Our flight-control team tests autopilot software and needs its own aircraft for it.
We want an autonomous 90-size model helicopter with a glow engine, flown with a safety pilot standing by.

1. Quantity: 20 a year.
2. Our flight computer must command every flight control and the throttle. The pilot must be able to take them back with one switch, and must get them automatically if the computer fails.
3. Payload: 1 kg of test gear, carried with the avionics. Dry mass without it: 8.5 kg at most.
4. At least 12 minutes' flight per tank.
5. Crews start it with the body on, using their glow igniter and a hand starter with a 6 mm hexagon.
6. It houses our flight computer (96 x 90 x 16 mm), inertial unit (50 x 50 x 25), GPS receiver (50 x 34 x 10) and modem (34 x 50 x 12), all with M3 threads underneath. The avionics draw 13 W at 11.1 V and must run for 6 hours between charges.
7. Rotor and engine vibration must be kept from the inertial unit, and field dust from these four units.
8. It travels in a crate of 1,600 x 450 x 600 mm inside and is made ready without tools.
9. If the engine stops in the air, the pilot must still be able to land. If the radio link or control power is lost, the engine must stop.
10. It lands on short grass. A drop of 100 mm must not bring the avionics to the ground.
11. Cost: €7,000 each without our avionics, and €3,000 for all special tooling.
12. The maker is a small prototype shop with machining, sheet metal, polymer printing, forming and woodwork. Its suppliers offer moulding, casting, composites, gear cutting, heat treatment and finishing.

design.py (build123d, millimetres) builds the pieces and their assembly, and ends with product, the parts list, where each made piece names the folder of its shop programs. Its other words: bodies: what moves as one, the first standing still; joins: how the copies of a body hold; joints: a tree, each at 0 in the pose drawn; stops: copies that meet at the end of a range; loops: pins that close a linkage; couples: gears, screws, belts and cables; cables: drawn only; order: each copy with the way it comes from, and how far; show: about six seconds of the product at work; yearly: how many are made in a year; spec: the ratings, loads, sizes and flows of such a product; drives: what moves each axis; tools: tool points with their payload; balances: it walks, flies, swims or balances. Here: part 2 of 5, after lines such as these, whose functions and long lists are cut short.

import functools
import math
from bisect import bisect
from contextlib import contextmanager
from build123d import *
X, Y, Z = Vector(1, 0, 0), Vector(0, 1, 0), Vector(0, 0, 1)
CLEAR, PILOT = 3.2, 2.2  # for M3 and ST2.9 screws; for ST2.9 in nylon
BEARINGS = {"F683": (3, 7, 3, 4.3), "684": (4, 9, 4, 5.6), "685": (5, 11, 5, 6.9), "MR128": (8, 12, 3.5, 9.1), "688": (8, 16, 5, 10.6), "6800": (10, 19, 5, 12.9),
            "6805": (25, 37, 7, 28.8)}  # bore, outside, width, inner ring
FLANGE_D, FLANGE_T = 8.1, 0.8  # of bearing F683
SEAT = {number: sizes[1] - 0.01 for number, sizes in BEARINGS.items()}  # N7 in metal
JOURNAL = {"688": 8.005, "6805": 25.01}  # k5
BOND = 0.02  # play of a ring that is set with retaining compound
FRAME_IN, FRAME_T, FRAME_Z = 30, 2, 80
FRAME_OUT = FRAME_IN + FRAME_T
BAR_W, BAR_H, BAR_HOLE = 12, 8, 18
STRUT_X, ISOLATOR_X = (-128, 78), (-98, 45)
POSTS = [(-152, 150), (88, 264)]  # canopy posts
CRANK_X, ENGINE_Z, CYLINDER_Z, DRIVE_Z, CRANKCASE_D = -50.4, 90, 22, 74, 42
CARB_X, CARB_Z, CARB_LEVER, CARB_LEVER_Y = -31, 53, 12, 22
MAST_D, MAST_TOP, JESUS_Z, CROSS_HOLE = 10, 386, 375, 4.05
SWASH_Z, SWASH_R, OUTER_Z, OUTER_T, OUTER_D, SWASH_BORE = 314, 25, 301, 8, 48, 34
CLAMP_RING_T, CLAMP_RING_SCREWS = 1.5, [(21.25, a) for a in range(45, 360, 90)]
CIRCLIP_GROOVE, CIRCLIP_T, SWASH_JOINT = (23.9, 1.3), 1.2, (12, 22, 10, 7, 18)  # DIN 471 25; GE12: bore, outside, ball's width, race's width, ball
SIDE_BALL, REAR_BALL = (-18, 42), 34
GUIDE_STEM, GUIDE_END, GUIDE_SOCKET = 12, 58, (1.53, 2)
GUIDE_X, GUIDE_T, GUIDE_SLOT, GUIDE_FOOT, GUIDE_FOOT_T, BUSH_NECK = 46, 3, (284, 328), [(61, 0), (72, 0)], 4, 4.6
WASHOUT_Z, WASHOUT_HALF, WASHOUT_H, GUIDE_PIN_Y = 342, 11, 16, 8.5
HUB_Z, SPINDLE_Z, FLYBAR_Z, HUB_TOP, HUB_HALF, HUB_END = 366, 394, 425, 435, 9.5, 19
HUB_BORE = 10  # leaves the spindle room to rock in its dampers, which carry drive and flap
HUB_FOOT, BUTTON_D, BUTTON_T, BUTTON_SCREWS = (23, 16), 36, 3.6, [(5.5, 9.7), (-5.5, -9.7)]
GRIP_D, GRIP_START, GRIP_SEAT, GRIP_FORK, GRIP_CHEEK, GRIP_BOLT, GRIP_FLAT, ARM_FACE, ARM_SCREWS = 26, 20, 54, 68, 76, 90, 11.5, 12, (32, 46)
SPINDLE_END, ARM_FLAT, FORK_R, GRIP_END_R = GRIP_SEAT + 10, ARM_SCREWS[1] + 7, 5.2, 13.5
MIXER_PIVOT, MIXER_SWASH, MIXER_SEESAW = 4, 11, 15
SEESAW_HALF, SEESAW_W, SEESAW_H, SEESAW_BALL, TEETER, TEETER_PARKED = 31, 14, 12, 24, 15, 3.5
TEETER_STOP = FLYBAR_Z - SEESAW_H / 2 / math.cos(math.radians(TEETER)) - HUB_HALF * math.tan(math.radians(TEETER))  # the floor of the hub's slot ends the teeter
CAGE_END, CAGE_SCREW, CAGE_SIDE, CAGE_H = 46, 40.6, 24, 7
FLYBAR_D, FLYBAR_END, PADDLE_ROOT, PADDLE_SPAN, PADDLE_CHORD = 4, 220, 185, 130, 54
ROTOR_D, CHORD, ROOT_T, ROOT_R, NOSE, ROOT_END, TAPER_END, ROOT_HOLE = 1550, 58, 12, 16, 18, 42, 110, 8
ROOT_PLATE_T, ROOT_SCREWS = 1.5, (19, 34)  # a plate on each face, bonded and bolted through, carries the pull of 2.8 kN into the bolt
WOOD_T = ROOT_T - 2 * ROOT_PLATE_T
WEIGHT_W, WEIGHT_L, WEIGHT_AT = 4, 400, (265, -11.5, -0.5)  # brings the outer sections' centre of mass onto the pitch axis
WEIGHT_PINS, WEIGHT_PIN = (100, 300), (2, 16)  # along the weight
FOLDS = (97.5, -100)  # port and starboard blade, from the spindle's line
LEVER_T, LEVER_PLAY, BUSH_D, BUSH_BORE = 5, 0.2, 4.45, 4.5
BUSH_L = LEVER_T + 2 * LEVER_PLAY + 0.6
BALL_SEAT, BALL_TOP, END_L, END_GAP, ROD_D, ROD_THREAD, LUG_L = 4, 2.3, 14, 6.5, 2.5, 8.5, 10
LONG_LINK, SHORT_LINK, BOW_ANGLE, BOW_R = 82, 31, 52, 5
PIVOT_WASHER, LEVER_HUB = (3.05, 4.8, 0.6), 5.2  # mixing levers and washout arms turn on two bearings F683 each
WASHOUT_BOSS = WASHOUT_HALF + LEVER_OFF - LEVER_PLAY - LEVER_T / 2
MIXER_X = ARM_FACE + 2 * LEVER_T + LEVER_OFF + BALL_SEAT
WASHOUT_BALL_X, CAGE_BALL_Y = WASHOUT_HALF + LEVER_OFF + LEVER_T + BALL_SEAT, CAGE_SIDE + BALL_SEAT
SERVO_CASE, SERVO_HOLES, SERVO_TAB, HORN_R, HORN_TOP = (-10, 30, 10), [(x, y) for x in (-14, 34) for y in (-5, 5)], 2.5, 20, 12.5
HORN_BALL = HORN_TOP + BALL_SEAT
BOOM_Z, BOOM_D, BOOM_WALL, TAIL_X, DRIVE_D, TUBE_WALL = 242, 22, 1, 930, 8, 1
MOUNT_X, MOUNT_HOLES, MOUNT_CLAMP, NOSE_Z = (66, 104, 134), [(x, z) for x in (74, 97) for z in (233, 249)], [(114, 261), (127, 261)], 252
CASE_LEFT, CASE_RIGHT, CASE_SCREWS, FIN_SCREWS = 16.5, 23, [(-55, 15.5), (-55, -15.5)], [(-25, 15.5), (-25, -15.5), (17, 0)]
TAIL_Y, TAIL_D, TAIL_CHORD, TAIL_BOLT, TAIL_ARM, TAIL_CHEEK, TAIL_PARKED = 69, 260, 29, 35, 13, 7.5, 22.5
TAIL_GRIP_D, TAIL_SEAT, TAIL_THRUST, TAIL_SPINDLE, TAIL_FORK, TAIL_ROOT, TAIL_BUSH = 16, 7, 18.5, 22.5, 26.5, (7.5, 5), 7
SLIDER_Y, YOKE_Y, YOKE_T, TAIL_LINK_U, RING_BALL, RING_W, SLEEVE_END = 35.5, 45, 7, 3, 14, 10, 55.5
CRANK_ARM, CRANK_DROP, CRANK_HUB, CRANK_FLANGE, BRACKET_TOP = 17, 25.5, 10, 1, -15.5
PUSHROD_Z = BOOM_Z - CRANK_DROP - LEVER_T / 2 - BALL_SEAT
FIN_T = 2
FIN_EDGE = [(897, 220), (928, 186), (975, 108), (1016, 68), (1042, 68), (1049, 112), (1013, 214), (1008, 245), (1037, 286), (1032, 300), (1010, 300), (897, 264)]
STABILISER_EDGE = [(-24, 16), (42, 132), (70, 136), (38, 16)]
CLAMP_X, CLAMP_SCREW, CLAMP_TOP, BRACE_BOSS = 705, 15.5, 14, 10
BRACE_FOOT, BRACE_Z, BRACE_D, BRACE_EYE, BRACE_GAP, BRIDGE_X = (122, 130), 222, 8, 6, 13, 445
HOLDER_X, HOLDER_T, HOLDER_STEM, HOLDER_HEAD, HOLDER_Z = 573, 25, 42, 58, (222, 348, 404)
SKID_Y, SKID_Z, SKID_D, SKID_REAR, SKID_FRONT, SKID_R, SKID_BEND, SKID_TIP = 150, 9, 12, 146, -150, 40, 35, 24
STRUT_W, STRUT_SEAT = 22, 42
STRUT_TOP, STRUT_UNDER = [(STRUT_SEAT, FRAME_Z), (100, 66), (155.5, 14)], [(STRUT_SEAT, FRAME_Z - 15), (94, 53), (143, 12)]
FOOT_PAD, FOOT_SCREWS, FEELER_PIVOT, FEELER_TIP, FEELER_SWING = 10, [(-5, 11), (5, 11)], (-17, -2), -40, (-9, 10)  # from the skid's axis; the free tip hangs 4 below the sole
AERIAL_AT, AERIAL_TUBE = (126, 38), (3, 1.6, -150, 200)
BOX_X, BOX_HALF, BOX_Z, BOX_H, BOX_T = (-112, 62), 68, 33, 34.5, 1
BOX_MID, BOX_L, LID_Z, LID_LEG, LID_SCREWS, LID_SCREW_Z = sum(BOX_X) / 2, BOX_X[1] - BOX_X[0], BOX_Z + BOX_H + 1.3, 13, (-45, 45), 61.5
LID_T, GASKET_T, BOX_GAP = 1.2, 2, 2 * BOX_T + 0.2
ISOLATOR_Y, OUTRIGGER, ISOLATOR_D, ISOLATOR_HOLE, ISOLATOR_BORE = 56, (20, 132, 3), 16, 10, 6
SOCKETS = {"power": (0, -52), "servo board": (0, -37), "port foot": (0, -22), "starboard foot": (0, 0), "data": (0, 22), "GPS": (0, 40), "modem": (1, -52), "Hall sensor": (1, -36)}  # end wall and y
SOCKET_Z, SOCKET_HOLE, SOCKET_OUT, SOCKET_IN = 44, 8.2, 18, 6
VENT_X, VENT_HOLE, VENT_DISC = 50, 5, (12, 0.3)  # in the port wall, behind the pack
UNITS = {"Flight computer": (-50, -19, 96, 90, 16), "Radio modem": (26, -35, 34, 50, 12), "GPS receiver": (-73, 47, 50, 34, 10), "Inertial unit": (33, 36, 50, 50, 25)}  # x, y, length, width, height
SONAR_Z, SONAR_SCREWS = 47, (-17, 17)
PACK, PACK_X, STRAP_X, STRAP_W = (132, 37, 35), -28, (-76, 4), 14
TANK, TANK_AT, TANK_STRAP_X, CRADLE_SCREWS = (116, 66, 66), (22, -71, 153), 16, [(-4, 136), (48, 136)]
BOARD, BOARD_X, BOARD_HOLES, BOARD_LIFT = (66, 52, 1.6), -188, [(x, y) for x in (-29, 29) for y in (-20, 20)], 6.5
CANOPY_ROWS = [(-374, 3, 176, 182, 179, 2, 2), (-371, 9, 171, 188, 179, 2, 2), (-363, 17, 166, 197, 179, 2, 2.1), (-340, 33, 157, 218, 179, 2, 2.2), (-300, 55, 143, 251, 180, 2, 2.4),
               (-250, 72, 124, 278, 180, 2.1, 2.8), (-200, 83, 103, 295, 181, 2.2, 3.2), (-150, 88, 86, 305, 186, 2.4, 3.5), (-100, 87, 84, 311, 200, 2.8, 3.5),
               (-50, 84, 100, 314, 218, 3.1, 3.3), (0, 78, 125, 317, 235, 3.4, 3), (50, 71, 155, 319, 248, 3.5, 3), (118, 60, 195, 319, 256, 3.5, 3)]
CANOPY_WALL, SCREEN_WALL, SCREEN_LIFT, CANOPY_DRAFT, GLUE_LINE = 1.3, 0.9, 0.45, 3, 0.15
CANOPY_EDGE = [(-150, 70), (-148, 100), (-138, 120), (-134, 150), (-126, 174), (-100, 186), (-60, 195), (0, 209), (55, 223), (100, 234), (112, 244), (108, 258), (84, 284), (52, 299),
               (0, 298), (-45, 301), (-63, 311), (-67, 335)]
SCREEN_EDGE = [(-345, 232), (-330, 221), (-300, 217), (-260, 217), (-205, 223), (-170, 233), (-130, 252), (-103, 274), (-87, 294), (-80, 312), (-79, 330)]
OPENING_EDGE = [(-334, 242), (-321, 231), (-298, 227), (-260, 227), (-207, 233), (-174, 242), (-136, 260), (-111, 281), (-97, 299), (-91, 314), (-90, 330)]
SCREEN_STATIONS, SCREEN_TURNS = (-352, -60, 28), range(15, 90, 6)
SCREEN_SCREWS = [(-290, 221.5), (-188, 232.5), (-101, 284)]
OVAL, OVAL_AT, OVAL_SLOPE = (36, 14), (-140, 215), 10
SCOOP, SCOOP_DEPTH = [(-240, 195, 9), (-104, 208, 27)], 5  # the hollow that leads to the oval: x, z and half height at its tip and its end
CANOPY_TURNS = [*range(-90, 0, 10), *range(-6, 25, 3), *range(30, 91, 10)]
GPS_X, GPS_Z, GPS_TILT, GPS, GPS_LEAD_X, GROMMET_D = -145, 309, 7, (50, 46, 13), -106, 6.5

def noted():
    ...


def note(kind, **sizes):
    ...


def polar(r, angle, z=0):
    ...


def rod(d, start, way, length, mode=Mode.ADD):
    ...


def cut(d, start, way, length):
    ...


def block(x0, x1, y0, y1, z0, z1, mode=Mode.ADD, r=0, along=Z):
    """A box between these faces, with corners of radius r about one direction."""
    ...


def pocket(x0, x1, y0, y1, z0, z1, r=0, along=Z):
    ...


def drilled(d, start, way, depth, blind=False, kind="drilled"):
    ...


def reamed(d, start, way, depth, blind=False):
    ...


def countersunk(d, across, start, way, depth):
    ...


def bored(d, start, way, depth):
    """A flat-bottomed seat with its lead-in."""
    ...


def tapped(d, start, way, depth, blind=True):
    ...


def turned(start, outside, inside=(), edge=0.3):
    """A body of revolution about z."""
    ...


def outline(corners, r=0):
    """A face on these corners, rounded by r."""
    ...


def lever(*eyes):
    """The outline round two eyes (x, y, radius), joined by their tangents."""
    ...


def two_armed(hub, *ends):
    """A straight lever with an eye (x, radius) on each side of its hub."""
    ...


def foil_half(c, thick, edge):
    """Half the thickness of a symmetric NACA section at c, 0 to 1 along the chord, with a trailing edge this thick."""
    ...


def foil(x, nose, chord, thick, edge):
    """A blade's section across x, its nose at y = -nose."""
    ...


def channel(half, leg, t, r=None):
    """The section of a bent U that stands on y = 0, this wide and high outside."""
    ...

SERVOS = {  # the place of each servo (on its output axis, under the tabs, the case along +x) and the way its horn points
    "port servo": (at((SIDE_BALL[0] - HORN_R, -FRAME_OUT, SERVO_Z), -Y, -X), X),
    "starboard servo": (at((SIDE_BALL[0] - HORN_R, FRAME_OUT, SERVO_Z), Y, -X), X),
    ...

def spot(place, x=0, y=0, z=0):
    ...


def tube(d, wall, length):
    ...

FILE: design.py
def make_tail_grip():
    """Along z from the tail shaft: two bearings 685, a ledge, the thrust bearing and the fork."""
    end, arm = TAIL_BOLT + 5.5, 4.5
    with noted(), BuildPart() as p:
        with BuildSketch(Plane.XY.offset(TAIL_SEAT)) as shape:
            Circle(TAIL_GRIP_D / 2)
            add(outline([(0, -3), (TAIL_ARM, -3), (TAIL_ARM, 3), (0, 3)]))
            with Locations((TAIL_ARM, 0)):
                Circle(3)
            fillet([v for v in shape.vertices() if 5 < v.X < TAIL_GRIP_D / 2], 3.2)
        extrude(amount=arm)
        rod(TAIL_GRIP_D, (0, 0, TAIL_SEAT), Z, end - TAIL_SEAT)
        for s in (-1, 1):
            pocket(-TAIL_GRIP_D / 2, TAIL_GRIP_D / 2, s * TAIL_CHEEK, s * TAIL_GRIP_D, TAIL_SEAT, end)
        pocket(-TAIL_GRIP_D, TAIL_GRIP_D, -TAIL_ROOT[1] / 2, TAIL_ROOT[1] / 2, TAIL_FORK, end)
        drilled(8, (0, 0, end), -Z, end - TAIL_SEAT)
        bored(10.2, (0, 0, end), -Z, end - TAIL_THRUST)  # thrust bearing F5-10M
        bored(SEAT["685"], (0, 0, TAIL_SEAT), Z, 10)
        tapped(2, (TAIL_ARM, 0, TAIL_SEAT), Z, arm, blind=False)
        drilled(3.05, (0, -TAIL_CHEEK, TAIL_BOLT), Y, 2 * TAIL_CHEEK)
    return p.part


def make_tail_blade():
    tip = TAIL_D / 2 - TAIL_BOLT
    with noted(), BuildPart() as p:
        extrude(lever((0, 0, TAIL_ROOT[0]), (11, 0, 5.5)), TAIL_ROOT[1] / 2, both=True)
        loft([foil(7, 5, 11, 3.6, 1.6), foil(30, 9, TAIL_CHORD, 3.8, 0.9), foil(tip - 1.5, 9, TAIL_CHORD, 3.2, 0.9)], ruled=True)
        cut(TAIL_BUSH, (0, 0, -3), Z, 6)
    return p.part


def make_tail_root_bush():
    with noted(), BuildPart() as p:
        turned(0, [(TAIL_BUSH - 0.1, TAIL_ROOT[1] - 0.2)], [(3.05, TAIL_ROOT[1] - 0.2)], edge=0.2)
    return p.part


def make_pitch_sleeve():
    """The ring's bearings lie between its flange and the yoke, which is pressed up to the shoulder."""
    end = SLEEVE_END - SLIDER_Y
    with noted(), BuildPart() as p:
        turned(-RING_W / 2 - 1, [(9.2, -RING_W / 2), (8, RING_W / 2 + 0.05), (7, end)], [(5.03, end)], edge=0.1)
    return p.part


def make_pitch_yoke():
    face, nose = TAIL_LINK_U - LEVER_T / 2 - LEVER_PLAY, YOKE_Y - SLIDER_Y - RING_W / 2 - 0.05
    with noted(), BuildPart() as p:
        with BuildSketch(Plane.XY.offset(-YOKE_T / 2)) as shape:
            Circle(6)
            for s in (-1, 1):
                add(outline([(s * face, 0), (s * face, s * (TAIL_ARM + 3.5)), (s * (face - 5), s * (TAIL_ARM + 3.5)), (s * (face - 5), 0)]))
            fillet([v for v in shape.vertices() if abs(math.hypot(v.X, v.Y) - 6) < 0.01 and abs(v.Y) > 1], 2)
        extrude(amount=YOKE_T)
        rod(9.2, (0, 0, 0), -Z, nose)
        reamed(6.98, (0, 0, -nose), Z, nose + YOKE_T / 2)
        for s in (-1, 1):
            tapped(3, (s * face, s * TAIL_ARM, 0), X * -s, 5, blind=False)
    return p.part


def make_pitch_ring():
    """A bearing MR128 on each side of its rib takes the push either way."""
    seat = BALL_SEAT - RING_BALL
    with noted(), BuildPart() as p:
        with BuildSketch(Plane.XY.offset(-RING_W / 2)):
            Circle(7.8)
            add(outline([(-6, -4.9), (6, -4.9), (2.2, seat), (-2.2, seat)]))
        extrude(amount=RING_W)
        drilled(10.8, (0, 0, RING_W / 2), -Z, RING_W)
        for s in (-1, 1):
            bored(SEAT["MR128"], (0, 0, s * RING_W / 2), Z * -s, BEARINGS["MR128"][2])
        tapped(2, (0, seat, 0), Y, 4.8, blind=False)
    return p.part


def make_bellcrank():
    """Its socket stands up to the pitch ring's ball, close to the shaft."""
    top = CRANK_DROP - RING_BALL + 2
    with noted(), BuildPart() as p:
        with BuildSketch(Plane.XY.offset(-LEVER_T / 2)) as shape:
            add(lever((0, 0, 4.5), (CRANK_ARM, 0, 4.5)))
            add(lever((0, 0, 4.5), (0, -SLIDER_Y, 3.2)))
            fillet([v for v in shape.vertices() if 3 < v.X < 6 and -6 < v.Y < -3], 3.2)
        extrude(amount=LEVER_T)
        extrude(Plane.XY.offset(LEVER_T / 2) * lever((0, 0, 4.5), (CRANK_ARM, 0, 4.5)), CRANK_HUB, dir=-Z)
        rod(9, (CRANK_ARM, 0, 0), Z, top)
        reamed(BUSH_BORE, (0, 0, LEVER_T / 2), -Z, CRANK_HUB)
        drilled(5.1, (CRANK_ARM, 0, top), -Z, 9, blind=True)
        tapped(2, (0, -SLIDER_Y, LEVER_T / 2), -Z, LEVER_T, blind=False)
    return p.part


CRANK_BUSH_L = CRANK_FLANGE + CRANK_HUB + 2 * LEVER_PLAY


def make_crank_bush():
    with noted(), BuildPart() as p:
        turned(0, [(7.8, CRANK_FLANGE), (BUSH_D, CRANK_BUSH_L)], [(3.05, CRANK_BUSH_L)], edge=0.1)
    return p.part


def make_rod_guide():
    drop = BOOM_Z - PUSHROD_Z
    with noted(), BuildPart() as p:
        rod(BOOM_D + 4, (0, 0, -4), Z, 8)
        extrude(lever((0, -11, 4.8), (0, -drop - 3, 6)), 1.5, both=True)
        cut(BOOM_D + 0.2, (0, 0, -4), Z, 8)
        extrude(lever((0, -drop, 3.8), (0, -drop - 3, 3.8)), 2, both=True, mode=Mode.SUBTRACT)
    return p.part


def fin_clamp(s):
    """The upper half carries the stabiliser, the lower one the braces."""
    with noted(), BuildPart() as p:
        block(-9, 9, -CLAMP_SCREW - 4.5, CLAMP_SCREW + 4.5, s * 0.4, s * CLAMP_TOP, r=3)
        if s < 0:
            extrude(Plane.XZ * lever((0, -9, 8), (0, BRACE_Z - BOOM_Z, 4.5)), BRACE_BOSS, both=True)
            cut(CLEAR, (0, -BRACE_BOSS, BRACE_Z - BOOM_Z), Y, 2 * BRACE_BOSS)
        cut(BOOM_D, (-10, 0, 0), X, 20)
        for y in (-CLAMP_SCREW, CLAMP_SCREW):
            cut(CLEAR if s > 0 else PILOT, (0, y, 0), Z * s, CLAMP_TOP)
    return p.part


def make_fin_clamp_top():
    return fin_clamp(1)


def make_fin_clamp_bottom():
    return fin_clamp(-1)


def make_vertical_fin():
    with noted(), BuildPart() as p:
        with BuildSketch():
            add(outline([(x - TAIL_X, z - BOOM_Z) for x, z in FIN_EDGE], 7))
            with Locations(*FIN_SCREWS):
                Circle(CLEAR / 2, mode=Mode.SUBTRACT)
        extrude(amount=FIN_T)
    return p.part


def make_stabiliser():
    with noted(), BuildPart() as p:
        with BuildSketch():
            add(outline(STABILISER_EDGE + [(x, -y) for x, y in STABILISER_EDGE[::-1]], 8))
            with Locations((0, -CLAMP_SCREW), (0, CLAMP_SCREW)):
                Circle(CLEAR / 2, mode=Mode.SUBTRACT)
        extrude(amount=FIN_T)
    return p.part


def brace_eyes(s):
    return Vector(BRACE_FOOT[0], s * (FRAME_OUT + BRACE_EYE / 2), BRACE_FOOT[1]), Vector(CLAMP_X, s * (BRACE_BOSS + BRACE_EYE / 2), BRACE_Z)


BRACE_RUN = brace_eyes(-1)[1] - brace_eyes(-1)[0]
BRACE_L, BRACE_SPLAY = round(BRACE_RUN.length - 2 * BRACE_GAP - 5), math.degrees(math.asin(BRACE_RUN.Y / BRACE_RUN.length))
BRIDGE_AT = brace_eyes(-1)[0] + BRACE_RUN * ((BRIDGE_X - BRACE_FOOT[0]) / BRACE_RUN.X)


def make_brace():
    with noted(), BuildPart() as p:
        tube(BRACE_D, TUBE_WALL, BRACE_L)
    return p.part


def make_brace_end():
    way = X.rotate(Axis.Y, -BRACE_SPLAY)
    with noted(), BuildPart() as p:
        extrude(lever((0, 0, 4.5), (BRACE_GAP + 1, 0, 4)), BRACE_EYE / 2, both=True)
        rod(11, way * BRACE_GAP, way, 18)
        cut(BRACE_D + 0.2, way * (BRACE_GAP + 2), way, 17)
        cut(CLEAR, (0, 0, -BRACE_EYE / 2), Z, BRACE_EYE)
    return p.part


def make_antenna_bridge():
    with noted(), BuildPart() as p:
        block(-9, 9, BRIDGE_AT.Y, -BRIDGE_AT.Y, -2, 2)
        for s in (-1, 1):
            way = Vector(BRACE_RUN.X, -s * BRACE_RUN.Y, BRACE_RUN.Z).normalized()
            rod(14, Y * (-s * BRIDGE_AT.Y) - way * 18, way, 36)
            cut(BRACE_D + 0.2, Y * (-s * BRIDGE_AT.Y) - way * 19, way, 38)
        cut(6.3, (0, 0, -2), Z, 4)
    return p.part


# ---------------------------------------------------------------- swashplate and head

def make_swash_inner():
    """Bearing 6805 lies between its shoulder and a circlip; the centre ball GE12 sits in its top."""
    foot, (groove, wide), journal = OUTER_Z - SWASH_Z, CIRCLIP_GROOVE, JOURNAL["6805"]
    with noted(), BuildPart() as p:
        turned(foot - 3, [(journal, foot - wide), (groove, foot), (journal, foot + 7), (28.6, -4), (2 * (SWASH_R - BALL_SEAT), 4.5)],
               [(20, -SWASH_JOINT[3] / 2), (SWASH_JOINT[1] + 2 * BOND, 4.5)], edge=0.1)
        for a in (0, 90, 180, 270):
            tapped(2, polar(SWASH_R - BALL_SEAT, a), polar(-1, a), 5)
    return p.part


def make_swash_sleeve():
    """It lines the centre ball and slides on the mast."""
    bore, _, wide, *_ = SWASH_JOINT
    with noted(), BuildPart() as p:
        turned(-wide / 2 - 2, [(bore - 2 * BOND, wide / 2), (13.6, wide / 2 + 2)], [(MAST_D + 0.03, wide / 2 + 2)], edge=0.2)
    return p.part


def make_swash_outer():
    """Bearing 6805 lies between its lip and the clamp ring."""
    x, y = SIDE_BALL[0], SIDE_BALL[1] - BALL_SEAT
    with noted(), BuildPart() as p:
        with BuildSketch() as shape:
            Circle(OUTER_D / 2)
            add(outline([(0, -3.5), (REAR_BALL - BALL_SEAT, -3.5), (REAR_BALL - BALL_SEAT, 3.5), (0, 3.5)]))
            for s in (-1, 1):
                add(outline([(x - 3.5, 0), (x - 3.5, s * y), (x + 3.5, s * y), (x + 12, s * 12)]))
            fillet([v for v in shape.vertices() if abs(math.hypot(v.X, v.Y) - OUTER_D / 2) < 0.01 and abs(v.Y) > 1], 3.2)
        extrude(amount=OUTER_T)
        bored(BEARINGS["6805"][1] + 2 * BOND, (0, 0, 0), Z, BEARINGS["6805"][2])
        cut(SWASH_BORE, (0, 0, 0), Z, OUTER_T)
        for r, a in CLAMP_RING_SCREWS:
            tapped(2.5, polar(r, a), Z, OUTER_T, blind=False)
        tapped(2, (REAR_BALL - BALL_SEAT, 0, OUTER_T / 2), -X, 7)
        for s in (-1, 1):
            tapped(2, (x, s * y, OUTER_T / 2), Y * -s, 5)
    return p.part


def make_clamp_ring():
    with noted(), BuildPart() as p:
        with BuildSketch():
            Circle(OUTER_D / 2 + 0.5)
            Circle(SWASH_BORE / 2, mode=Mode.SUBTRACT)
            with Locations(*(polar(r, a) for r, a in CLAMP_RING_SCREWS)):
                Circle(1.4, mode=Mode.SUBTRACT)
        extrude(amount=CLAMP_RING_T)
    return p.part


GUIDE_PIN_L = GUIDE_END - REAR_BALL - BALL_TOP


def make_guide_pin():
    """A shoulder screw with a socket for a 1.5 mm key: it holds the rear ball and runs in the guide."""
    flats, depth = GUIDE_SOCKET
    with noted(), BuildPart() as p:
        turned(-GUIDE_STEM, [(2, 0), (3, GUIDE_PIN_L)], edge=0.2)
        note("thread", d=2, z0=-GUIDE_STEM, z1=-5)
        drilled(1.55, (0, 0, GUIDE_PIN_L), -Z, depth + 1, blind=True)
        hexagon(flats, GUIDE_PIN_L - depth, depth, Mode.SUBTRACT)
    return p.part


def make_guide_bush():
    """It slides on the pin; its flanges keep it in the slot."""
    with noted(), BuildPart() as p:
        turned(-3.6, [(7, -2.4), (BUSH_NECK, 2.4), (7, 3.6)], [(3.05, 3.6)], edge=0.1)
    return p.part


def make_swash_guide():
    foot, slot, face = NOSE_Z + 7, BUSH_NECK / 2 + 0.1, Plane.YZ.offset(GUIDE_X)
    low, high = (z - foot for z in GUIDE_SLOT)
    with noted(), BuildPart() as p:
        extrude(face * lever((0, low - 8, 7), (0, high, 6.2)), GUIDE_T)
        block(GUIDE_X, GUIDE_FOOT[1][0] + 4, -7, 7, 0, GUIDE_FOOT_T)
        block(GUIDE_X, GUIDE_X + GUIDE_T, -7, 7, 0, low - 8)
        extrude(Plane.XZ * outline([(GUIDE_X + 2, 2), (GUIDE_X + 11, 2), (GUIDE_X + 2, 20)]), 2, both=True)
        extrude(face * lever((0, low, slot), (0, high, slot)), GUIDE_T, mode=Mode.SUBTRACT)
        cut(7.4, (GUIDE_X, 0, high), X, GUIDE_T)  # the bush goes in here
        for x, y in GUIDE_FOOT:
            cut(CLEAR, (x, y, 0), Z, GUIDE_FOOT_T)
    return p.part


def make_washout_base():
    with noted(), BuildPart() as p:
        block(-WASHOUT_HALF, WASHOUT_HALF, -12, 12, -WASHOUT_H / 2, WASHOUT_H / 2, r=6)
        reamed(MAST_D + 0.03, (0, 0, WASHOUT_H / 2), -Z, WASHOUT_H)
        for s in (-1, 1):
            drilled(2.15, (0, s * GUIDE_PIN_Y, WASHOUT_H / 2), -Z, WASHOUT_H)
            tapped(3, (s * WASHOUT_HALF, 0, 0), X * -s, WASHOUT_HALF - 4.7, blind=False)
    return p.part


def make_washout_arm():
    """Its inner face at z = 0; the boss reaches in to the link on the mast's centre plane."""
    with noted(), BuildPart() as p:
        extrude(two_armed(LEVER_HUB, (-SWASH_R, 3.8), (CAGE_BALL_Y, 3)), LEVER_T, dir=Z)
        rod(7, (-SWASH_R, 0, 0), -Z, WASHOUT_BOSS)
        reamed(SEAT["F683"], (0, 0, 0), Z, LEVER_T)
        tapped(3, (-SWASH_R, 0, -WASHOUT_BOSS), Z, 8)
        tapped(2, (CAGE_BALL_Y, 0, 0), Z, LEVER_T, blind=False)
    return p.part


def make_link_lug():
    with noted(), BuildPart() as p:
        with BuildSketch(Plane.XY.offset(-LEVER_T / 2)):
            Circle(3.6)
            add(outline([(0, -3.6), (LUG_L, -2.4), (LUG_L, 2.4), (0, 3.6)]))
        extrude(amount=LEVER_T)
        reamed(BUSH_BORE, (0, 0, LEVER_T / 2), -Z, LEVER_T)
        tapped(ROD_D, (LUG_L, 0, 0), -X, 5.3)
    return p.part


def make_pivot_bush():
    with noted(), BuildPart() as p:
        turned(0, [(BUSH_D, BUSH_L - 0.6), (6.8, BUSH_L)], [(3.05, BUSH_L)], edge=0.1)
    return p.part


def make_rotor_hub():
    """The spindle's centre at the origin."""
    foot, top, flybar, inner = HUB_Z - SPINDLE_Z, HUB_TOP - SPINDLE_Z, FLYBAR_Z - SPINDLE_Z, SEESAW_W / 2 + LEVER_PLAY
    side = inner + LEVER_T
    with noted(), BuildPart() as p:
        block(-HUB_HALF, HUB_HALF, -side, side, foot, top)
        with BuildSketch(Plane.XY.offset(foot)):
            Circle(20)
            Circle(HUB_FOOT[0] / 2, mode=Mode.SUBTRACT)
        extrude(amount=HUB_FOOT[1], mode=Mode.SUBTRACT)
        rod(2 * HUB_HALF - 1, (0, -HUB_END, 0), Y, 2 * HUB_END)
        pocket(-HUB_HALF, HUB_HALF, -inner, inner, TEETER_STOP - SPINDLE_Z, top)
        drilled(HUB_BORE, (0, HUB_END, 0), -Y, 2 * HUB_END)
        reamed(SEAT["F683"], (0, side, flybar), -Y, 2 * side)
        bored(MAST_D + 0.02, (0, 0, foot), Z, MAST_TOP - HUB_Z)
        drilled(CROSS_HOLE, (-HUB_HALF, 0, JESUS_Z - SPINDLE_Z), X, 2 * HUB_HALF)
        for s in (-1, 1):
            bored(13.2, (0, s * HUB_END, 0), Y * -s, 6.4)  # two O-ring dampers, NBR of 80 Shore A
            reamed(2.03, (0, s * GUIDE_PIN_Y, foot), Z, 7, blind=True)
        for x, y in BUTTON_SCREWS:
            tapped(2.5, (x, y, top), -Z, 5)
    return p.part


def make_head_button():
    """A palm on it brakes the rotor, so its screws lie flush."""
    with noted(), BuildPart() as p:
        turned(0, [(26, 2, BUTTON_D - 1), (BUTTON_D - 1, BUTTON_T)])
        for x, y in BUTTON_SCREWS:
            countersunk(2.7, 5.6, (x, y, BUTTON_T), -Z, BUTTON_T)
    return p.part


SEESAW_SPACER = LEVER_PLAY + LEVER_T + FLANGE_T - BEARINGS["F683"][2]


def make_seesaw_spacer():
    with noted(), BuildPart() as p:
        turned(0, [(PIVOT_WASHER[1], SEESAW_SPACER)], [(PIVOT_WASHER[0], SEESAW_SPACER)], edge=0.1)
    return p.part


def make_spindle():
    with noted(), BuildPart() as p:
        turned(-SPINDLE_END, [(8, SPINDLE_END)])
        for s in (-1, 1):
            tapped(5, (0, 0, s * SPINDLE_END), Z * -s, 11)
    return p.part


def make_damper_shim():
    with noted(), BuildPart() as p:
        turned(0, [(10.5, GRIP_START - HUB_END + 0.4)], [(8.1, GRIP_START - HUB_END + 0.4)], edge=0.1)
    return p.part


def make_blade_grip():
    """Along z from the mast; +x is the leading side."""
    end = GRIP_BOLT + 11
    with noted(), BuildPart() as p:
        turned(GRIP_START, [(22, GRIP_START + 5, GRIP_D), (GRIP_D, end)], [(SEAT["688"], GRIP_START + 5), (13.5, GRIP_SEAT), (SEAT["688"], end)])  # two bearings 688 and a thrust bearing
        pocket(-14, 14, -ROOT_T / 2, ROOT_T / 2, GRIP_FORK, end + 6, r=FORK_R, along=X)
        pocket(ARM_FACE, 14, -14, 14, GRIP_START, ARM_FLAT)
        for s in (-1, 1):
            pocket(-14, 14, s * GRIP_FLAT, s * 14, GRIP_CHEEK, end)
        with BuildSketch(Plane.XZ):
            add(outline([(-14, GRIP_BOLT + 1), (14, GRIP_BOLT + 1), (14, end + 1), (-14, end + 1)]))
            with Locations((0, GRIP_BOLT - 2)):
                Circle(GRIP_END_R, mode=Mode.SUBTRACT)
        extrude(amount=14, both=True, mode=Mode.SUBTRACT)
        drilled(5.05, (0, GRIP_FLAT, GRIP_BOLT), -Y, 2 * GRIP_FLAT)
        for z in ARM_SCREWS:
            tapped(3, (ARM_FACE, 0, z), -X, ARM_FACE - 6.5, blind=False)
    return p.part


def make_pitch_arm():
    with noted(), BuildPart() as p:
        extrude(lever((-MIXER_PIVOT, 0, 3.8), (ARM_SCREWS[1], 0, 5)), LEVER_T)
        tapped(3, (-MIXER_PIVOT, 0, LEVER_T), -Z, LEVER_T, blind=False)
        for x in ARM_SCREWS:
            drilled(CLEAR, (x, 0, LEVER_T), -Z, LEVER_T)
    return p.part


def make_mixing_lever():
    with noted(), BuildPart() as p:
        extrude(two_armed(LEVER_HUB, (MIXER_SWASH, 2.8), (-MIXER_SEESAW, 2.8)), LEVER_T, dir=Z)
        reamed(SEAT["F683"], (0, 0, LEVER_T), -Z, LEVER_T)
        for x in (MIXER_SWASH, -MIXER_SEESAW):
            tapped(2, (x, 0, LEVER_T), -Z, LEVER_T, blind=False)
    return p.part


def make_seesaw():
    side = SEESAW_W / 2
    with noted(), BuildPart() as p:
        block(-SEESAW_HALF, SEESAW_HALF, -side, side, -SEESAW_H / 2, SEESAW_H / 2)
        drilled(5.8, (SEESAW_HALF, 0, 0), -X, SEESAW_HALF + 2)
        drilled(5.8, (-SEESAW_HALF, 0, 0), X, SEESAW_HALF + 2)
        for s in (-1, 1):
            bored(SEAT["684"], (s * SEESAW_HALF, 0, 0), X * -s, 4)
            tapped(3, (0, s * side, 0), Y * -s, side - 2.4, blind=False)
            tapped(2, (s * SEESAW_BALL, s * side, 0), Y * -s, side - 2.6, blind=False)
    return p.part


def make_flybar_cage():
    inner = SEESAW_HALF + 0.3
    with noted(), BuildPart() as p:
        quarter = [(CAGE_END, 7), (inner + 4, 7), (inner + 4, 17), (inner - 4, CAGE_SIDE)]
        half = quarter + [(-x, y) for x, y in quarter[::-1]]
        extrude(outline(half + [(-x, -y) for x, y in half], 3.2), CAGE_H / 2, both=True)
        quarter = [(inner, 16.5), (inner - 5, CAGE_SIDE - 3.5), (9, CAGE_SIDE - 3.5), (4, CAGE_SIDE - 5.5)]
        half = quarter + [(-x, y) for x, y in quarter[::-1]]
        extrude(outline(half + [(-x, -y) for x, y in half], 3.2), CAGE_H / 2, both=True, mode=Mode.SUBTRACT)
        for s in (-1, 1):
            drilled(4.05, (s * CAGE_END, 0, 0), X * -s, CAGE_END - inner)
            tapped(3, (s * CAGE_SCREW, s * 7, 0), Y * -s, 5.8, blind=False)
            tapped(2, (0, s * CAGE_SIDE, 0), Y * -s, 5.5, blind=False)
    return p.part


def wire(d, length):
    with noted(), BuildPart() as p:
        rod(d, (0, 0, 0), Z, length)
    return p.part


def make_flybar():
    return wire(FLYBAR_D, 2 * FLYBAR_END)


def make_paddle():
    """From its root along x, on the flybar's axis."""
    with noted(), BuildPart() as p:
        loft([foil(0, 9, 20, 8, 1.6), foil(22, 16, PADDLE_CHORD, 8, 1), foil(PADDLE_SPAN, 15, PADDLE_CHORD - 6, 6.5, 1)], ruled=True)
        rod(9, (-2, 0, 0), X, 14)
        cut(4.92, (-2, 0, 0), X, 8)  # insert M4
        cut(FLYBAR_D + 0.2, (0, 0, 0), X, FLYBAR_END - PADDLE_ROOT + 2)
    return p.part


BLADE_L = math.floor(math.sqrt((ROTOR_D / 2) ** 2 - (CHORD - NOSE) ** 2)) - GRIP_BOLT
GROOVE_W, GROOVE_FLOOR = WEIGHT_W + 0.1, WEIGHT_AT[2] + WEIGHT_W / 2


def blade_section(x):
    """Upper face, nose, lower face and trailing edge: a rectangle at the root, the foil from the taper's end on."""
    share = min((x - ROOT_END) / (TAPER_END - ROOT_END), 1)
    on_foil = lambda c, s: Vector(x, c * CHORD - NOSE, s * foil_half(c, 0.14 * CHORD, 1.2))
    blend = lambda y, z, c, s: Vector(x, y * ROOT_R, z * WOOD_T / 2) * (1 - share) + on_foil(c, s) * share
    upper, lower = ([blend(1 - k / 4, s, (1 - 0.1 * k) ** 2, s) for k in range(9)] for s in (1, -1))
    nose = [blend(-1, k / 3, (0.2 * k / 3) ** 2, math.copysign(1, k)) for k in range(3, -4, -1)]
    return Wire([Edge.make_spline(points, parameters=list(range(len(points)))) for points in (upper, nose, lower[::-1])] + [Edge.make_line(lower[0], upper[0])])


def blade_body():
    return Solid.make_loft([blade_section(x) for x in (ROOT_END, TAPER_END, BLADE_L)], ruled=True)


def weight_groove(mode):
    with BuildSketch(Plane.XY.offset(GROOVE_FLOOR), mode=Mode.PRIVATE) as shape:
        with Locations((WEIGHT_AT[0] + WEIGHT_L / 2, WEIGHT_AT[1])):
            SlotCenterToCenter(WEIGHT_L, GROOVE_W)
    extrude(shape.sketch, -WOOD_T, mode=mode)


def make_main_blade():
    """From its bolt along x; NACA 0014. A pair is cut from one plank, and brought to the same mass and balance point before it is painted."""
    with noted(), BuildPart() as p:
        rod(2 * ROOT_R, (0, 0, -WOOD_T / 2), Z, WOOD_T)
        block(0, ROOT_END, -ROOT_R, ROOT_R, -WOOD_T / 2, WOOD_T / 2)
        add(blade_body())
        cut(ROOT_HOLE, (0, 0, WOOD_T / 2), -Z, WOOD_T)
        weight_groove(Mode.SUBTRACT)
        for x in ROOT_SCREWS:
            drilled(3.1, (x, 0, WOOD_T / 2), -Z, WOOD_T)
        for x in WEIGHT_PINS:
            drilled(WEIGHT_PIN[0] + 0.05, (WEIGHT_AT[0] + x, -NOSE, WEIGHT_AT[2]), Y, WEIGHT_PIN[1] + 1, blind=True)
    return p.part


def make_blade_weight():
    with noted(), BuildPart() as p:
        block(-WEIGHT_W / 2, WEIGHT_W / 2, -WEIGHT_W / 2, WEIGHT_W / 2, 0, WEIGHT_L)
        for z in WEIGHT_PINS:
            drilled(WEIGHT_PIN[0] + 0.05, (-WEIGHT_W / 2, 0, z), X, WEIGHT_W)
    return p.part


def make_root_plate():
    with noted(), BuildPart() as p:
        with BuildSketch() as shape:
            Circle(ROOT_R)
            Rectangle(ROOT_END, 2 * ROOT_R, align=(Align.MIN, Align.CENTER))
            fillet(shape.vertices().group_by(Axis.X)[-1], 2)
            Circle(ROOT_HOLE / 2, mode=Mode.SUBTRACT)
            with Locations(*((x, 0) for x in ROOT_SCREWS)):
                Circle(CLEAR / 2, mode=Mode.SUBTRACT)
        extrude(amount=ROOT_PLATE_T)
    return p.part


def make_root_bush():
    with noted(), BuildPart() as p:
        turned(0, [(ROOT_HOLE - 0.1, ROOT_T - 0.2)], [(5.05, ROOT_T - 0.2)])
    return p.part


def horn_ball(name):
    place, way = SERVOS[name]
    return spot(place, z=HORN_BALL) + way * HORN_R


SWASH_BALLS = {"port servo": Vector(SIDE_BALL[0], -SIDE_BALL[1], OUTER_Z + OUTER_T / 2), "starboard servo": Vector(*SIDE_BALL, OUTER_Z + OUTER_T / 2), "elevator servo": Vector(REAR_BALL, 0, OUTER_Z + OUTER_T / 2)}
CARB_BALL, CRANK_BALL = Vector(CRANK_X + CARB_X, CARB_LEVER_Y - BALL_SEAT, ENGINE_Z + CARB_Z + CARB_LEVER), Vector(TAIL_X - CRANK_ARM, 0, PUSHROD_Z)
RODS = {name: round(length - 2 * END_GAP) for name, length in {
    "Servo rod": (SWASH_BALLS["port servo"] - horn_ball("port servo")).length, "Throttle rod": (CARB_BALL - horn_ball("throttle servo")).length,
    "Tail pushrod": (CRANK_BALL - horn_ball("tail servo")).length, "Long rod": LONG_LINK, "Short rod": SHORT_LINK}.items()}
BOW_KNEE = FLYBAR_Z - WASHOUT_Z - WASHOUT_BALL_X / math.tan(math.radians(BOW_ANGLE))
BOW_LEGS = [leg - END_GAP - BOW_R * math.tan(math.radians(BOW_ANGLE / 2)) for leg in (BOW_KNEE, WASHOUT_BALL_X / math.sin(math.radians(BOW_ANGLE)))]


def make_servo_rod():
    return wire(ROD_D, RODS["Servo rod"])


def make_throttle_rod():
    return wire(ROD_D, RODS["Throttle rod"])


def make_tail_pushrod():
    return wire(ROD_D, RODS["Tail pushrod"])


def make_long_rod():
    return wire(ROD_D, RODS["Long rod"])


def make_short_rod():
    return wire(ROD_D, RODS["Short rod"])


def bent_path(first, radius, angle, last):
    """Up z, then bent toward x."""
    start, middle, end = (Vector(radius, 0, first) - X.rotate(Axis.Y, a) * radius for a in (0, angle / 2, angle))
    return Wire([Edge.make_line((0, 0, 0), start), Edge.make_three_point_arc(start, middle, end), Edge.make_line(end, end + Z.rotate(Axis.Y, angle) * last)])


def make_flybar_rod():
    """Bowed round the grip, to meet the cage on the teeter axis."""
    with noted(), BuildPart() as p:
        sweep(Face(Wire.make_circle(ROD_D / 2)), bent_path(BOW_LEGS[0], BOW_R, BOW_ANGLE, BOW_LEGS[1]))
    return p.part


def parked_head(teeter):
    """The angles of the port grip and its mixing lever at which both their links fit, with the swashplate level."""
    def ball(pitch, mixer, arm):
        return spot(Pos(0, 0, SPINDLE_Z) * Rot(0, pitch, 0) * Pos(-MIXER_X, MIXER_PIVOT, 0) * Rot(mixer, 0, 0), y=arm)
    seesaw = spot(Pos(0, 0, FLYBAR_Z) * Rot(0, teeter, 0), -SEESAW_BALL, -SEESAW_W / 2 - BALL_SEAT)
    pitch = mixer = 0
    for _ in range(25):
        up = LONG_LINK - (ball(pitch, mixer, MIXER_SWASH) - Vector(-SWASH_R, 0, SWASH_Z)).length
        down = (ball(pitch, mixer, -MIXER_SEESAW) - seesaw).length - SHORT_LINK
        pitch += math.degrees((up * MIXER_SEESAW + down * MIXER_SWASH) / (MIXER_SWASH + MIXER_SEESAW) / MIXER_X)
        mixer += math.degrees((up - down) / (MIXER_SWASH + MIXER_SEESAW))
    return pitch, mixer


SIDES = {"port": Location(), "starboard": Rot(0, 0, 180)}
HEAD = {"port": parked_head(TEETER_PARKED), "starboard": parked_head(-TEETER_PARKED)}
GRIPS = {side: turn * Pos(0, 0, SPINDLE_Z) * Rot(0, HEAD[side][0], 0) for side, turn in SIDES.items()}
BLADES = {side: GRIPS[side] * Pos(0, -GRIP_BOLT, 0) * Rot(0, 0, fold - 90) for side, fold in zip(SIDES, FOLDS)}


def make_blade_holder():
    """Seen from astern, the boom at the origin. Each blade lies in a slot of its own, and leaves by a slit."""
    foot, neck, top = (z - BOOM_Z for z in HOLDER_Z)
    with noted(), BuildPart() as p:
        with BuildSketch():
            half = [(HOLDER_STEM, foot), (HOLDER_STEM, neck), (HOLDER_HEAD, neck), (HOLDER_HEAD, top)]
            add(outline(half + [(-y, z) for y, z in half[::-1]], 6))
            Circle(BOOM_D / 2 - 0.5, mode=Mode.SUBTRACT)
            add(outline([(-8, 0), (8, 0), (8, foot - 1), (-8, foot - 1)]), mode=Mode.SUBTRACT)
            for s, blade in zip((-1, 1), BLADES.values()):
                z = spot(blade, HOLDER_X + HOLDER_T / 2).Z - BOOM_Z
                with Locations((0, z)):
                    SlotOverall(CHORD + 12, 9, mode=Mode.SUBTRACT)
                with Locations((s * HOLDER_STEM, z)):
                    Rectangle(HOLDER_STEM, 5, mode=Mode.SUBTRACT)
        extrude(amount=HOLDER_T)
    return p.part

# ---------------------------------------------------------------- landing gear, box and cradle

def make_strut():
    with noted(), BuildPart() as p:
        with BuildSketch(Plane.YZ):
            with BuildLine():
                for s in (-1, 1):
                    top, under = ([(s * y, z) for y, z in points] for points in (STRUT_TOP, STRUT_UNDER))
                    Spline(*top, tangents=[(s, 0), (s * 0.5, -0.87)])
                    Spline(*under, tangents=[(s, 0), (s * 0.55, -0.83)])
                    Line(top[-1], under[-1])
                for y, z in (STRUT_TOP[0], STRUT_UNDER[0]):
                    Line((-y, z), (y, z))
            make_face()
        extrude(amount=STRUT_W / 2, both=True)
        fillet([e for e in p.edges() if abs(e.center().X) > STRUT_W / 2 - 0.1 and e.length > 40], 2.5)
        for s in (-1, 1):
            rod(2 * SKID_Z, (-STRUT_W / 2 - 2, s * SKID_Y, SKID_Z), X, STRUT_W + 4)
            rod(8, (0, s * SKID_Y, SKID_Z), Y * -s, 11)
            block(-9, 9, s * (SKID_Y - 3), s * (SKID_Y + FOOT_PAD), SKID_Z - 2, SKID_Z + 15, r=2, along=Y)
            for x, z in FOOT_SCREWS:
                cut(PILOT, (x, s * (SKID_Y + FOOT_PAD), SKID_Z + z), Y * -s, 8)
            cut(SKID_D + 0.2, (-STRUT_W, s * SKID_Y, SKID_Z), X, 2 * STRUT_W)
            cut(3.92, (0, s * (SKID_Y - 11), SKID_Z), Y * s, 4)  # insert M3
            cut(CLEAR, (0, s * SKID_Y, SKID_Z), Y * -s, 8)
            cut(CLEAR, (0, s * BAR_HOLE, FRAME_Z), -Z, FRAME_Z - STRUT_UNDER[0][1])
        cut(AERIAL_TUBE[0] + 0.2, (-STRUT_W, *AERIAL_AT), X, 2 * STRUT_W)
    return p.part


def make_skid():
    with noted(), BuildPart() as p:
        sweep(Face(Wire.make_circle(SKID_D / 2), [Wire.make_circle(SKID_D / 2 - TUBE_WALL)]), bent_path(SKID_REAR - SKID_FRONT, SKID_R, SKID_BEND, SKID_TIP))
    return p.part


def make_skid_cap():
    with noted(), BuildPart() as p:
        rod(SKID_D, (0, 0, 0), Z, 6)
        fillet(p.edges().sort_by(Axis.Z)[-1], 4)
        rod(SKID_D - 2.2, (0, 0, 0), -Z, 8)
        chamfer(p.edges().sort_by(Axis.Z)[0], 0.6)
    return p.part


def unit_screws(name):
    _, _, length, width, _ = UNITS[name]
    return [(s * (length / 2 - 6), t * (width / 2 - 6)) for s in (-1, 1) for t in (-1, 1) if s == t or length > 70]


def make_avionics_box():
    """The middle of its underside at the origin."""
    half = BOX_L / 2
    with noted(), BuildPart() as p:
        extrude(Plane.YZ * channel(BOX_HALF, BOX_H, BOX_T), half - BOX_GAP, both=True)
        extrude(Plane.XZ * channel(half, BOX_H, BOX_T), BOX_HALF - BOX_GAP, both=True)
        for y in LID_SCREWS:
            cut(4.2, (-half, y, LID_SCREW_Z - BOX_Z), X, BOX_L)  # clinch nuts M3
        for y in SONAR_SCREWS:
            cut(CLEAR, (half, y, SONAR_Z - BOX_Z), -X, BOX_T)
        cut(5, (half, 0, SONAR_Z - BOX_Z), -X, BOX_T)
        for end, y in SOCKETS.values():
            cut(SOCKET_HOLE, (BOX_X[end] - BOX_MID, y, SOCKET_Z - BOX_Z), (X, -X)[end], BOX_T)
        cut(VENT_HOLE, (VENT_X - BOX_MID, -BOX_HALF, SOCKET_Z - BOX_Z), Y, BOX_T)
        for name, (x, y, *_) in UNITS.items():
            for u, v in unit_screws(name):
                cut(CLEAR, (x + u - BOX_MID, y + v, 0), Z, BOX_T)
    return p.part


def make_box_lid():
    """The middle of its top face at the origin."""
    with noted(), BuildPart() as p:
        extrude(Plane((0, 0, 0), X, Y) * channel(BOX_L / 2 + LID_T, LID_LEG, LID_T), BOX_HALF, both=True)
        for y in LID_SCREWS:
            cut(3.5, (-BOX_L, y, LID_SCREW_Z - LID_Z - LID_T), X, 2 * BOX_L)
        for x in ISOLATOR_X:
            for s in (-1, 1):
                cut(CLEAR, (x - BOX_MID, s * ISOLATOR_Y, 0), -Z, LID_T)
    return p.part


def make_lid_gasket():
    """The box's rim squeezes it by a third. It keeps out dust; the box breathes through its vent, for the pressure altimeter."""
    with noted(), BuildPart() as p:
        with BuildSketch():
            RectangleRounded(BOX_L - 0.6, 2 * BOX_HALF, 2)
            RectangleRounded(BOX_L - 8, 2 * BOX_HALF - 8, 2, mode=Mode.SUBTRACT)
        extrude(amount=GASKET_T)
    return p.part


def make_tank_cradle():
    """The tank's centre at the origin."""
    back, floor, frame = TANK[1] / 2, -TANK[2] / 2, -FRAME_OUT - TANK_AT[1]
    strap = TANK_STRAP_X - TANK_AT[0]
    with noted(), BuildPart() as p:
        block(-34, 34, back, frame, floor - 3, 8, r=3, along=Y)
        block(-34, 34, -20, frame, floor - 3, floor, r=1, along=Y)
        pocket(strap - STRAP_W / 2 - 1, strap + STRAP_W / 2 + 1, frame - 2, frame, floor - 4, 9)
        for x, z in CRADLE_SCREWS:
            cut(3.92, (x - TANK_AT[0], frame, z - TANK_AT[2]), -Y, 5)  # insert M3
    return p.part


def make_servo_board():
    with noted(), BuildPart() as p:
        with BuildSketch():
            RectangleRounded(*BOARD[:2], 2)
            with Locations(*BOARD_HOLES):
                Circle(CLEAR / 2, mode=Mode.SUBTRACT)
        extrude(amount=BOARD[2])
    return p.part


# ---------------------------------------------------------------- canopy

def canopy_row(x):
    """The row at x, on curves through the given rows that never overshoot them."""
    rows = CANOPY_ROWS
    k = min(max(bisect([r[0] for r in rows], x) - 1, 0), len(rows) - 2)
    rate = lambda i, c: (rows[i + 1][c] - rows[i][c]) / (rows[i + 1][0] - rows[i][0])

    def slope(i, c):
        p, q = rate(max(i - 1, 0), c), rate(min(i, len(rows) - 2), c)
        return 2 * p * q / (p + q) if p * q > 0 else 0
    h = rows[k + 1][0] - rows[k][0]
    t = (x - rows[k][0]) / h
    return [(1 + 2 * t) * (1 - t) ** 2 * rows[k][c] + t * (1 - t) ** 2 * h * slope(k, c) + t * t * (3 - 2 * t) * rows[k + 1][c] + t * t * (t - 1) * h * slope(k + 1, c) for c in range(1, 7)]


def skin(x, turn):
    """A point of the canopy's port side; turn runs from -90 at the keel to 90 at the crest."""
    half, keel, crest, mid, n_top, n_keel = canopy_row(x)
    high, n = (crest - mid, n_top) if turn > 0 else (keel - mid, n_keel)
    c, s = abs(math.cos(math.radians(turn))), abs(math.sin(math.radians(turn)))
    r = (c ** n + s ** n) ** (-1 / n)
    return Vector(x, -half * r * c, mid + r * s * (high - math.copysign(half * r * c * math.tan(math.radians(CANOPY_DRAFT)), high)))


def skin_normal(x, turn):
    return (skin(x, min(turn + 0.1, 90)) - skin(x, max(turn - 0.1, -90))).cross(skin(x - 0.1, turn) - skin(x + 0.1, turn)).normalized()


def under_skin(x, turn, depth):
    """The point at x that lies this deep under the skin."""
    source = x
    for _ in range(6 if depth else 0):
        source = x + depth * skin_normal(source, turn).X
    p = skin(source, turn) - skin_normal(source, turn) * depth
    return Vector(x, min(p.Y, 0) if abs(turn) < 90 else 0, p.Z)


def scooped(point):
    """This point of the port side, pressed in where it lies in the scoop."""
    (x0, z0, half0), (x1, z1, half1) = SCOOP
    along = (point.X - x0) / (x1 - x0)
    across = (point.Z - z0 - (z1 - z0) * along) / (half0 + (half1 - half0) * along) if 0 < along < 1 else 1
    return point + Y * (SCOOP_DEPTH * math.sin(math.pi * along ** 1.5) * (1 - across ** 2) ** 2) if abs(across) < 1 else point


def on_skin(x, z, s=-1):
    """The point of the skin that is seen at x, z from side s, and its normal."""
    low, high = -90, 90
    for _ in range(30):
        low, high = ((low + high) / 2, high) if skin(x, (low + high) / 2).Z < z else (low, (low + high) / 2)
    return tuple(Vector(v.X, -s * v.Y, v.Z) for v in (skin(x, low), skin_normal(x, low)))


def post_end(where):
    return round(on_skin(*where, 1)[0].Y - 5)


def stations(x0, x1, count):
    return [x0 + (x1 - x0) * (0.25 * k / count + 0.75 * (k / count) ** 2) for k in range(count + 1)]


def shut(points, parameters):
    return Wire([Edge.make_spline(points, parameters=parameters), Edge.make_line(points[-1], points[0])])


@functools.cache
def canopy_body(s, depth=0, past=0):
    """The half on side s, or the room this deep under its skin, which reaches past the seam."""
    sections = [[scooped(under_skin(x, turn, depth)) + Y * (past * (abs(turn) == 90)) for turn in CANOPY_TURNS] for x in stations(CANOPY_ROWS[0][0] + depth, CANOPY_ROWS[-1][0], 30)]
    return Solid.make_loft([shut([Vector(p.X, -s * p.Y, p.Z) for p in points], CANOPY_TURNS) for points in sections])


@functools.cache
def screen_body(lift, low):
    turns = [low, *SCREEN_TURNS]
    sections = [[under_skin(x, turn, -lift) for turn in turns] for x in stations(*SCREEN_STATIONS)]
    return Solid.make_loft([shut(left + [Vector(p.X, -p.Y, p.Z) for p in left[::-1]], turns + [180 - t for t in turns[::-1]]) for left in sections])


def side_view(curve, *corners):
    """The face between a curve and some corners, in the centre plane."""
    curve, corners = ([Vector(x, 0, z) for x, z in points] for points in (curve, corners))
    ends = [curve[-1], *corners, curve[0]]
    return Face(Wire([Edge.make_spline(curve), *(Edge.make_line(a, b) for a, b in zip(ends, ends[1:]))]))


def canopy_half(s):
    with noted(), BuildPart() as p:
        add(canopy_body(s))
        add(canopy_body(s, CANOPY_WALL, 0.3), mode=Mode.SUBTRACT)
        pocket(-400, 200, -GLUE_LINE / 2, GLUE_LINE / 2, 0, 400)
        extrude(side_view(CANOPY_EDGE, (130, 335), (130, 70)), 100, both=True, mode=Mode.SUBTRACT)
        extrude(side_view(OPENING_EDGE, (OPENING_EDGE[0][0], 330)), 100, both=True, mode=Mode.SUBTRACT)
        with BuildSketch(Plane.XZ):
            with Locations(OVAL_AT):
                SlotOverall(*OVAL, rotation=OVAL_SLOPE)
        extrude(amount=100, both=True, mode=Mode.SUBTRACT)
        for where in POSTS:
            drilled(GROMMET_D, on_skin(*where, s)[0] + Y * (2 * s), Y * -s, 6)
        for where in SCREEN_SCREWS:
            point, normal = on_skin(*where, s)
            drilled(2.7, point + normal, -normal, 4)
    return p.part


def make_canopy_left():
    return canopy_half(-1)


def make_canopy_right():
    return canopy_half(1)


GPS_PLACE = Pos(GPS_X, 0, GPS_Z) * Rot(0, -GPS_TILT, 0)


def make_antenna_pad():
    with noted(), BuildPart() as p:
        extrude(GPS_PLACE * outline([(-18, -15), (18, -15), (18, 15), (-18, 15)], 6), -12)
        add(screen_body(SCREEN_LIFT + SCREEN_WALL + 0.1, 5), mode=Mode.SUBTRACT)
    return p.part


def make_windscreen():
    with noted(), BuildPart() as p:
        add(screen_body(SCREEN_LIFT + SCREEN_WALL, 5))
        add(screen_body(SCREEN_LIFT, 3), mode=Mode.SUBTRACT)
        extrude(side_view(SCREEN_EDGE, (SCREEN_EDGE[0][0], 330)), 100, both=True, mode=Mode.INTERSECT)
        for s in (-1, 1):
            for where in SCREEN_SCREWS:
                point, normal = on_skin(*where, s)
                drilled(2.7, point + normal * 2, -normal, 3)
        drilled(GROMMET_D, skin(GPS_LEAD_X, 90) + Z * 3, -Z, 5)
    return p.part


# ---------------------------------------------------------------- bought parts

def hexagon(flats, z, height, mode=Mode.ADD):
    extrude(outline([tuple(polar(flats / math.sqrt(3), a, z)) for a in range(0, 360, 60)]), height, dir=Z, mode=mode)


def make_screw(kind, d, length):
    heads = {"ISO4762": {2: (3.8, 2, 1.5), 3: (5.5, 3, 2.5), 4: (7, 4, 3), 5: (8.5, 5, 4)}, "ISO7380": {2.5: (4.7, 1.4, 1.5), 3: (5.7, 1.65, 2), 4: (7.6, 2.2, 2.5), 5: (9.5, 2.75, 3)},
             "TAPPING": {2.9: (5.5, 2.4, 0)}}
    with BuildPart() as p:
        if kind in heads:
            across, high, key = heads[kind][d]
            tip = (0.1 * d, 0.8 * d) if kind == "TAPPING" else (0.38 * d, 0.12 * d)
            crown = {"ISO4762": [(0.5, 0.9), (0.46, 1)], "ISO7380": [(0.5, 0.15), (0.45, 0.4), (0.2, 1)], "TAPPING": [(0.5, 0.58), (0.33, 1)]}[kind]
            corners = [(0, -length), (tip[0], -length), (d / 2, tip[1] - length), (d / 2, 0), (across / 2, 0), *((r * across, z * high) for r, z in crown), (0, high)]
            revolve(Plane.XZ * outline(corners), Axis.Z)
            if key:
                hexagon(key, 0.45 * high, high, Mode.SUBTRACT)
            else:
                pocket(-0.45 * d, 0.45 * d, -0.3, 0.3, high / 2, high)
                pocket(-0.3, 0.3, -0.45 * d, 0.45 * d, high / 2, high)
        else:
            rod(d, (0, 0, 0), -Z, length)
            if kind == "ISO10642":
                Cone(d / 2, 1.12 * d, 0.62 * d, align=(Align.CENTER, Align.CENTER, Align.MAX))
            if kind != "ROD":
                hexagon(d / 2 if kind == "ISO4026" else 0.6 * d, -1.5 if kind == "ISO4026" else -1, 2, Mode.SUBTRACT)
    return p.part


def make_nut(d, flats, high, nylon=0):
    with BuildPart() as p:
        hexagon(flats, 0, high)
        if nylon:
            rod(0.94 * flats, (0, 0, high), Z, nylon)
        cut(d, (0, 0, 0), Z, high + nylon)
    return p.part


def make_ring(bore, outside, high, start=0):
    with BuildPart() as p:
        rod(outside, (0, 0, start), Z, high)
        if bore:
            cut(bore, (0, 0, start), Z, high)
    return p.part


def make_race(number, outer):
    bore, outside, wide, ring = BEARINGS[number]
    edge = 0.3 if ring - bore > 1.5 else 0.1
    with BuildPart() as p:
        if outer:
            turned(0, [(FLANGE_D, FLANGE_T)] * number.startswith("F") + [(outside, wide)], [(outside - ring + bore, 0.4), (ring + 0.1, wide - 0.4), (outside - ring + bore, wide)], edge)
        else:
            turned(0, [(ring, wide)], [(bore, wide)], edge)
    return p.part


def make_thrust_race(bore, outside, high, shaft):
    """The housing washer with its balls, which faces the hub, or the shaft washer."""
    with BuildPart() as p:
        if shaft:
            turned(0.65 * high, [(outside - 0.2, high)], [(bore, high)])
        else:
            turned(0, [(outside - 0.1, 0.65 * high - 0.02)], [(bore + 0.3, 0.65 * high - 0.02)])
    return p.part


def make_clinch_nut():
    with BuildPart() as p:
        rod(6.3, (0, 0, 0), Z, 1.5)
        rod(4.2, (0, 0, 0), -Z, 0.9)
        cut(3, (0, 0, -1), Z, 3)
    return p.part


def make_damper():
    with BuildPart() as p:
        Torus(5.5, 1.5)
    return p.part


def make_ball(d, bore, wide):
    with BuildPart() as p:
        Sphere(d / 2)
        block(-d, d, -d, d, -wide / 2, wide / 2, Mode.INTERSECT)
        cut(bore, (0, 0, -d), Z, 2 * d)
    return p.part


def make_swash_race():
    _, outside, _, wide, ball = SWASH_JOINT
    with BuildPart() as p:
        turned(-wide / 2, [(outside, wide / 2)])
        Sphere(ball / 2 + 0.03, mode=Mode.SUBTRACT)
    return p.part
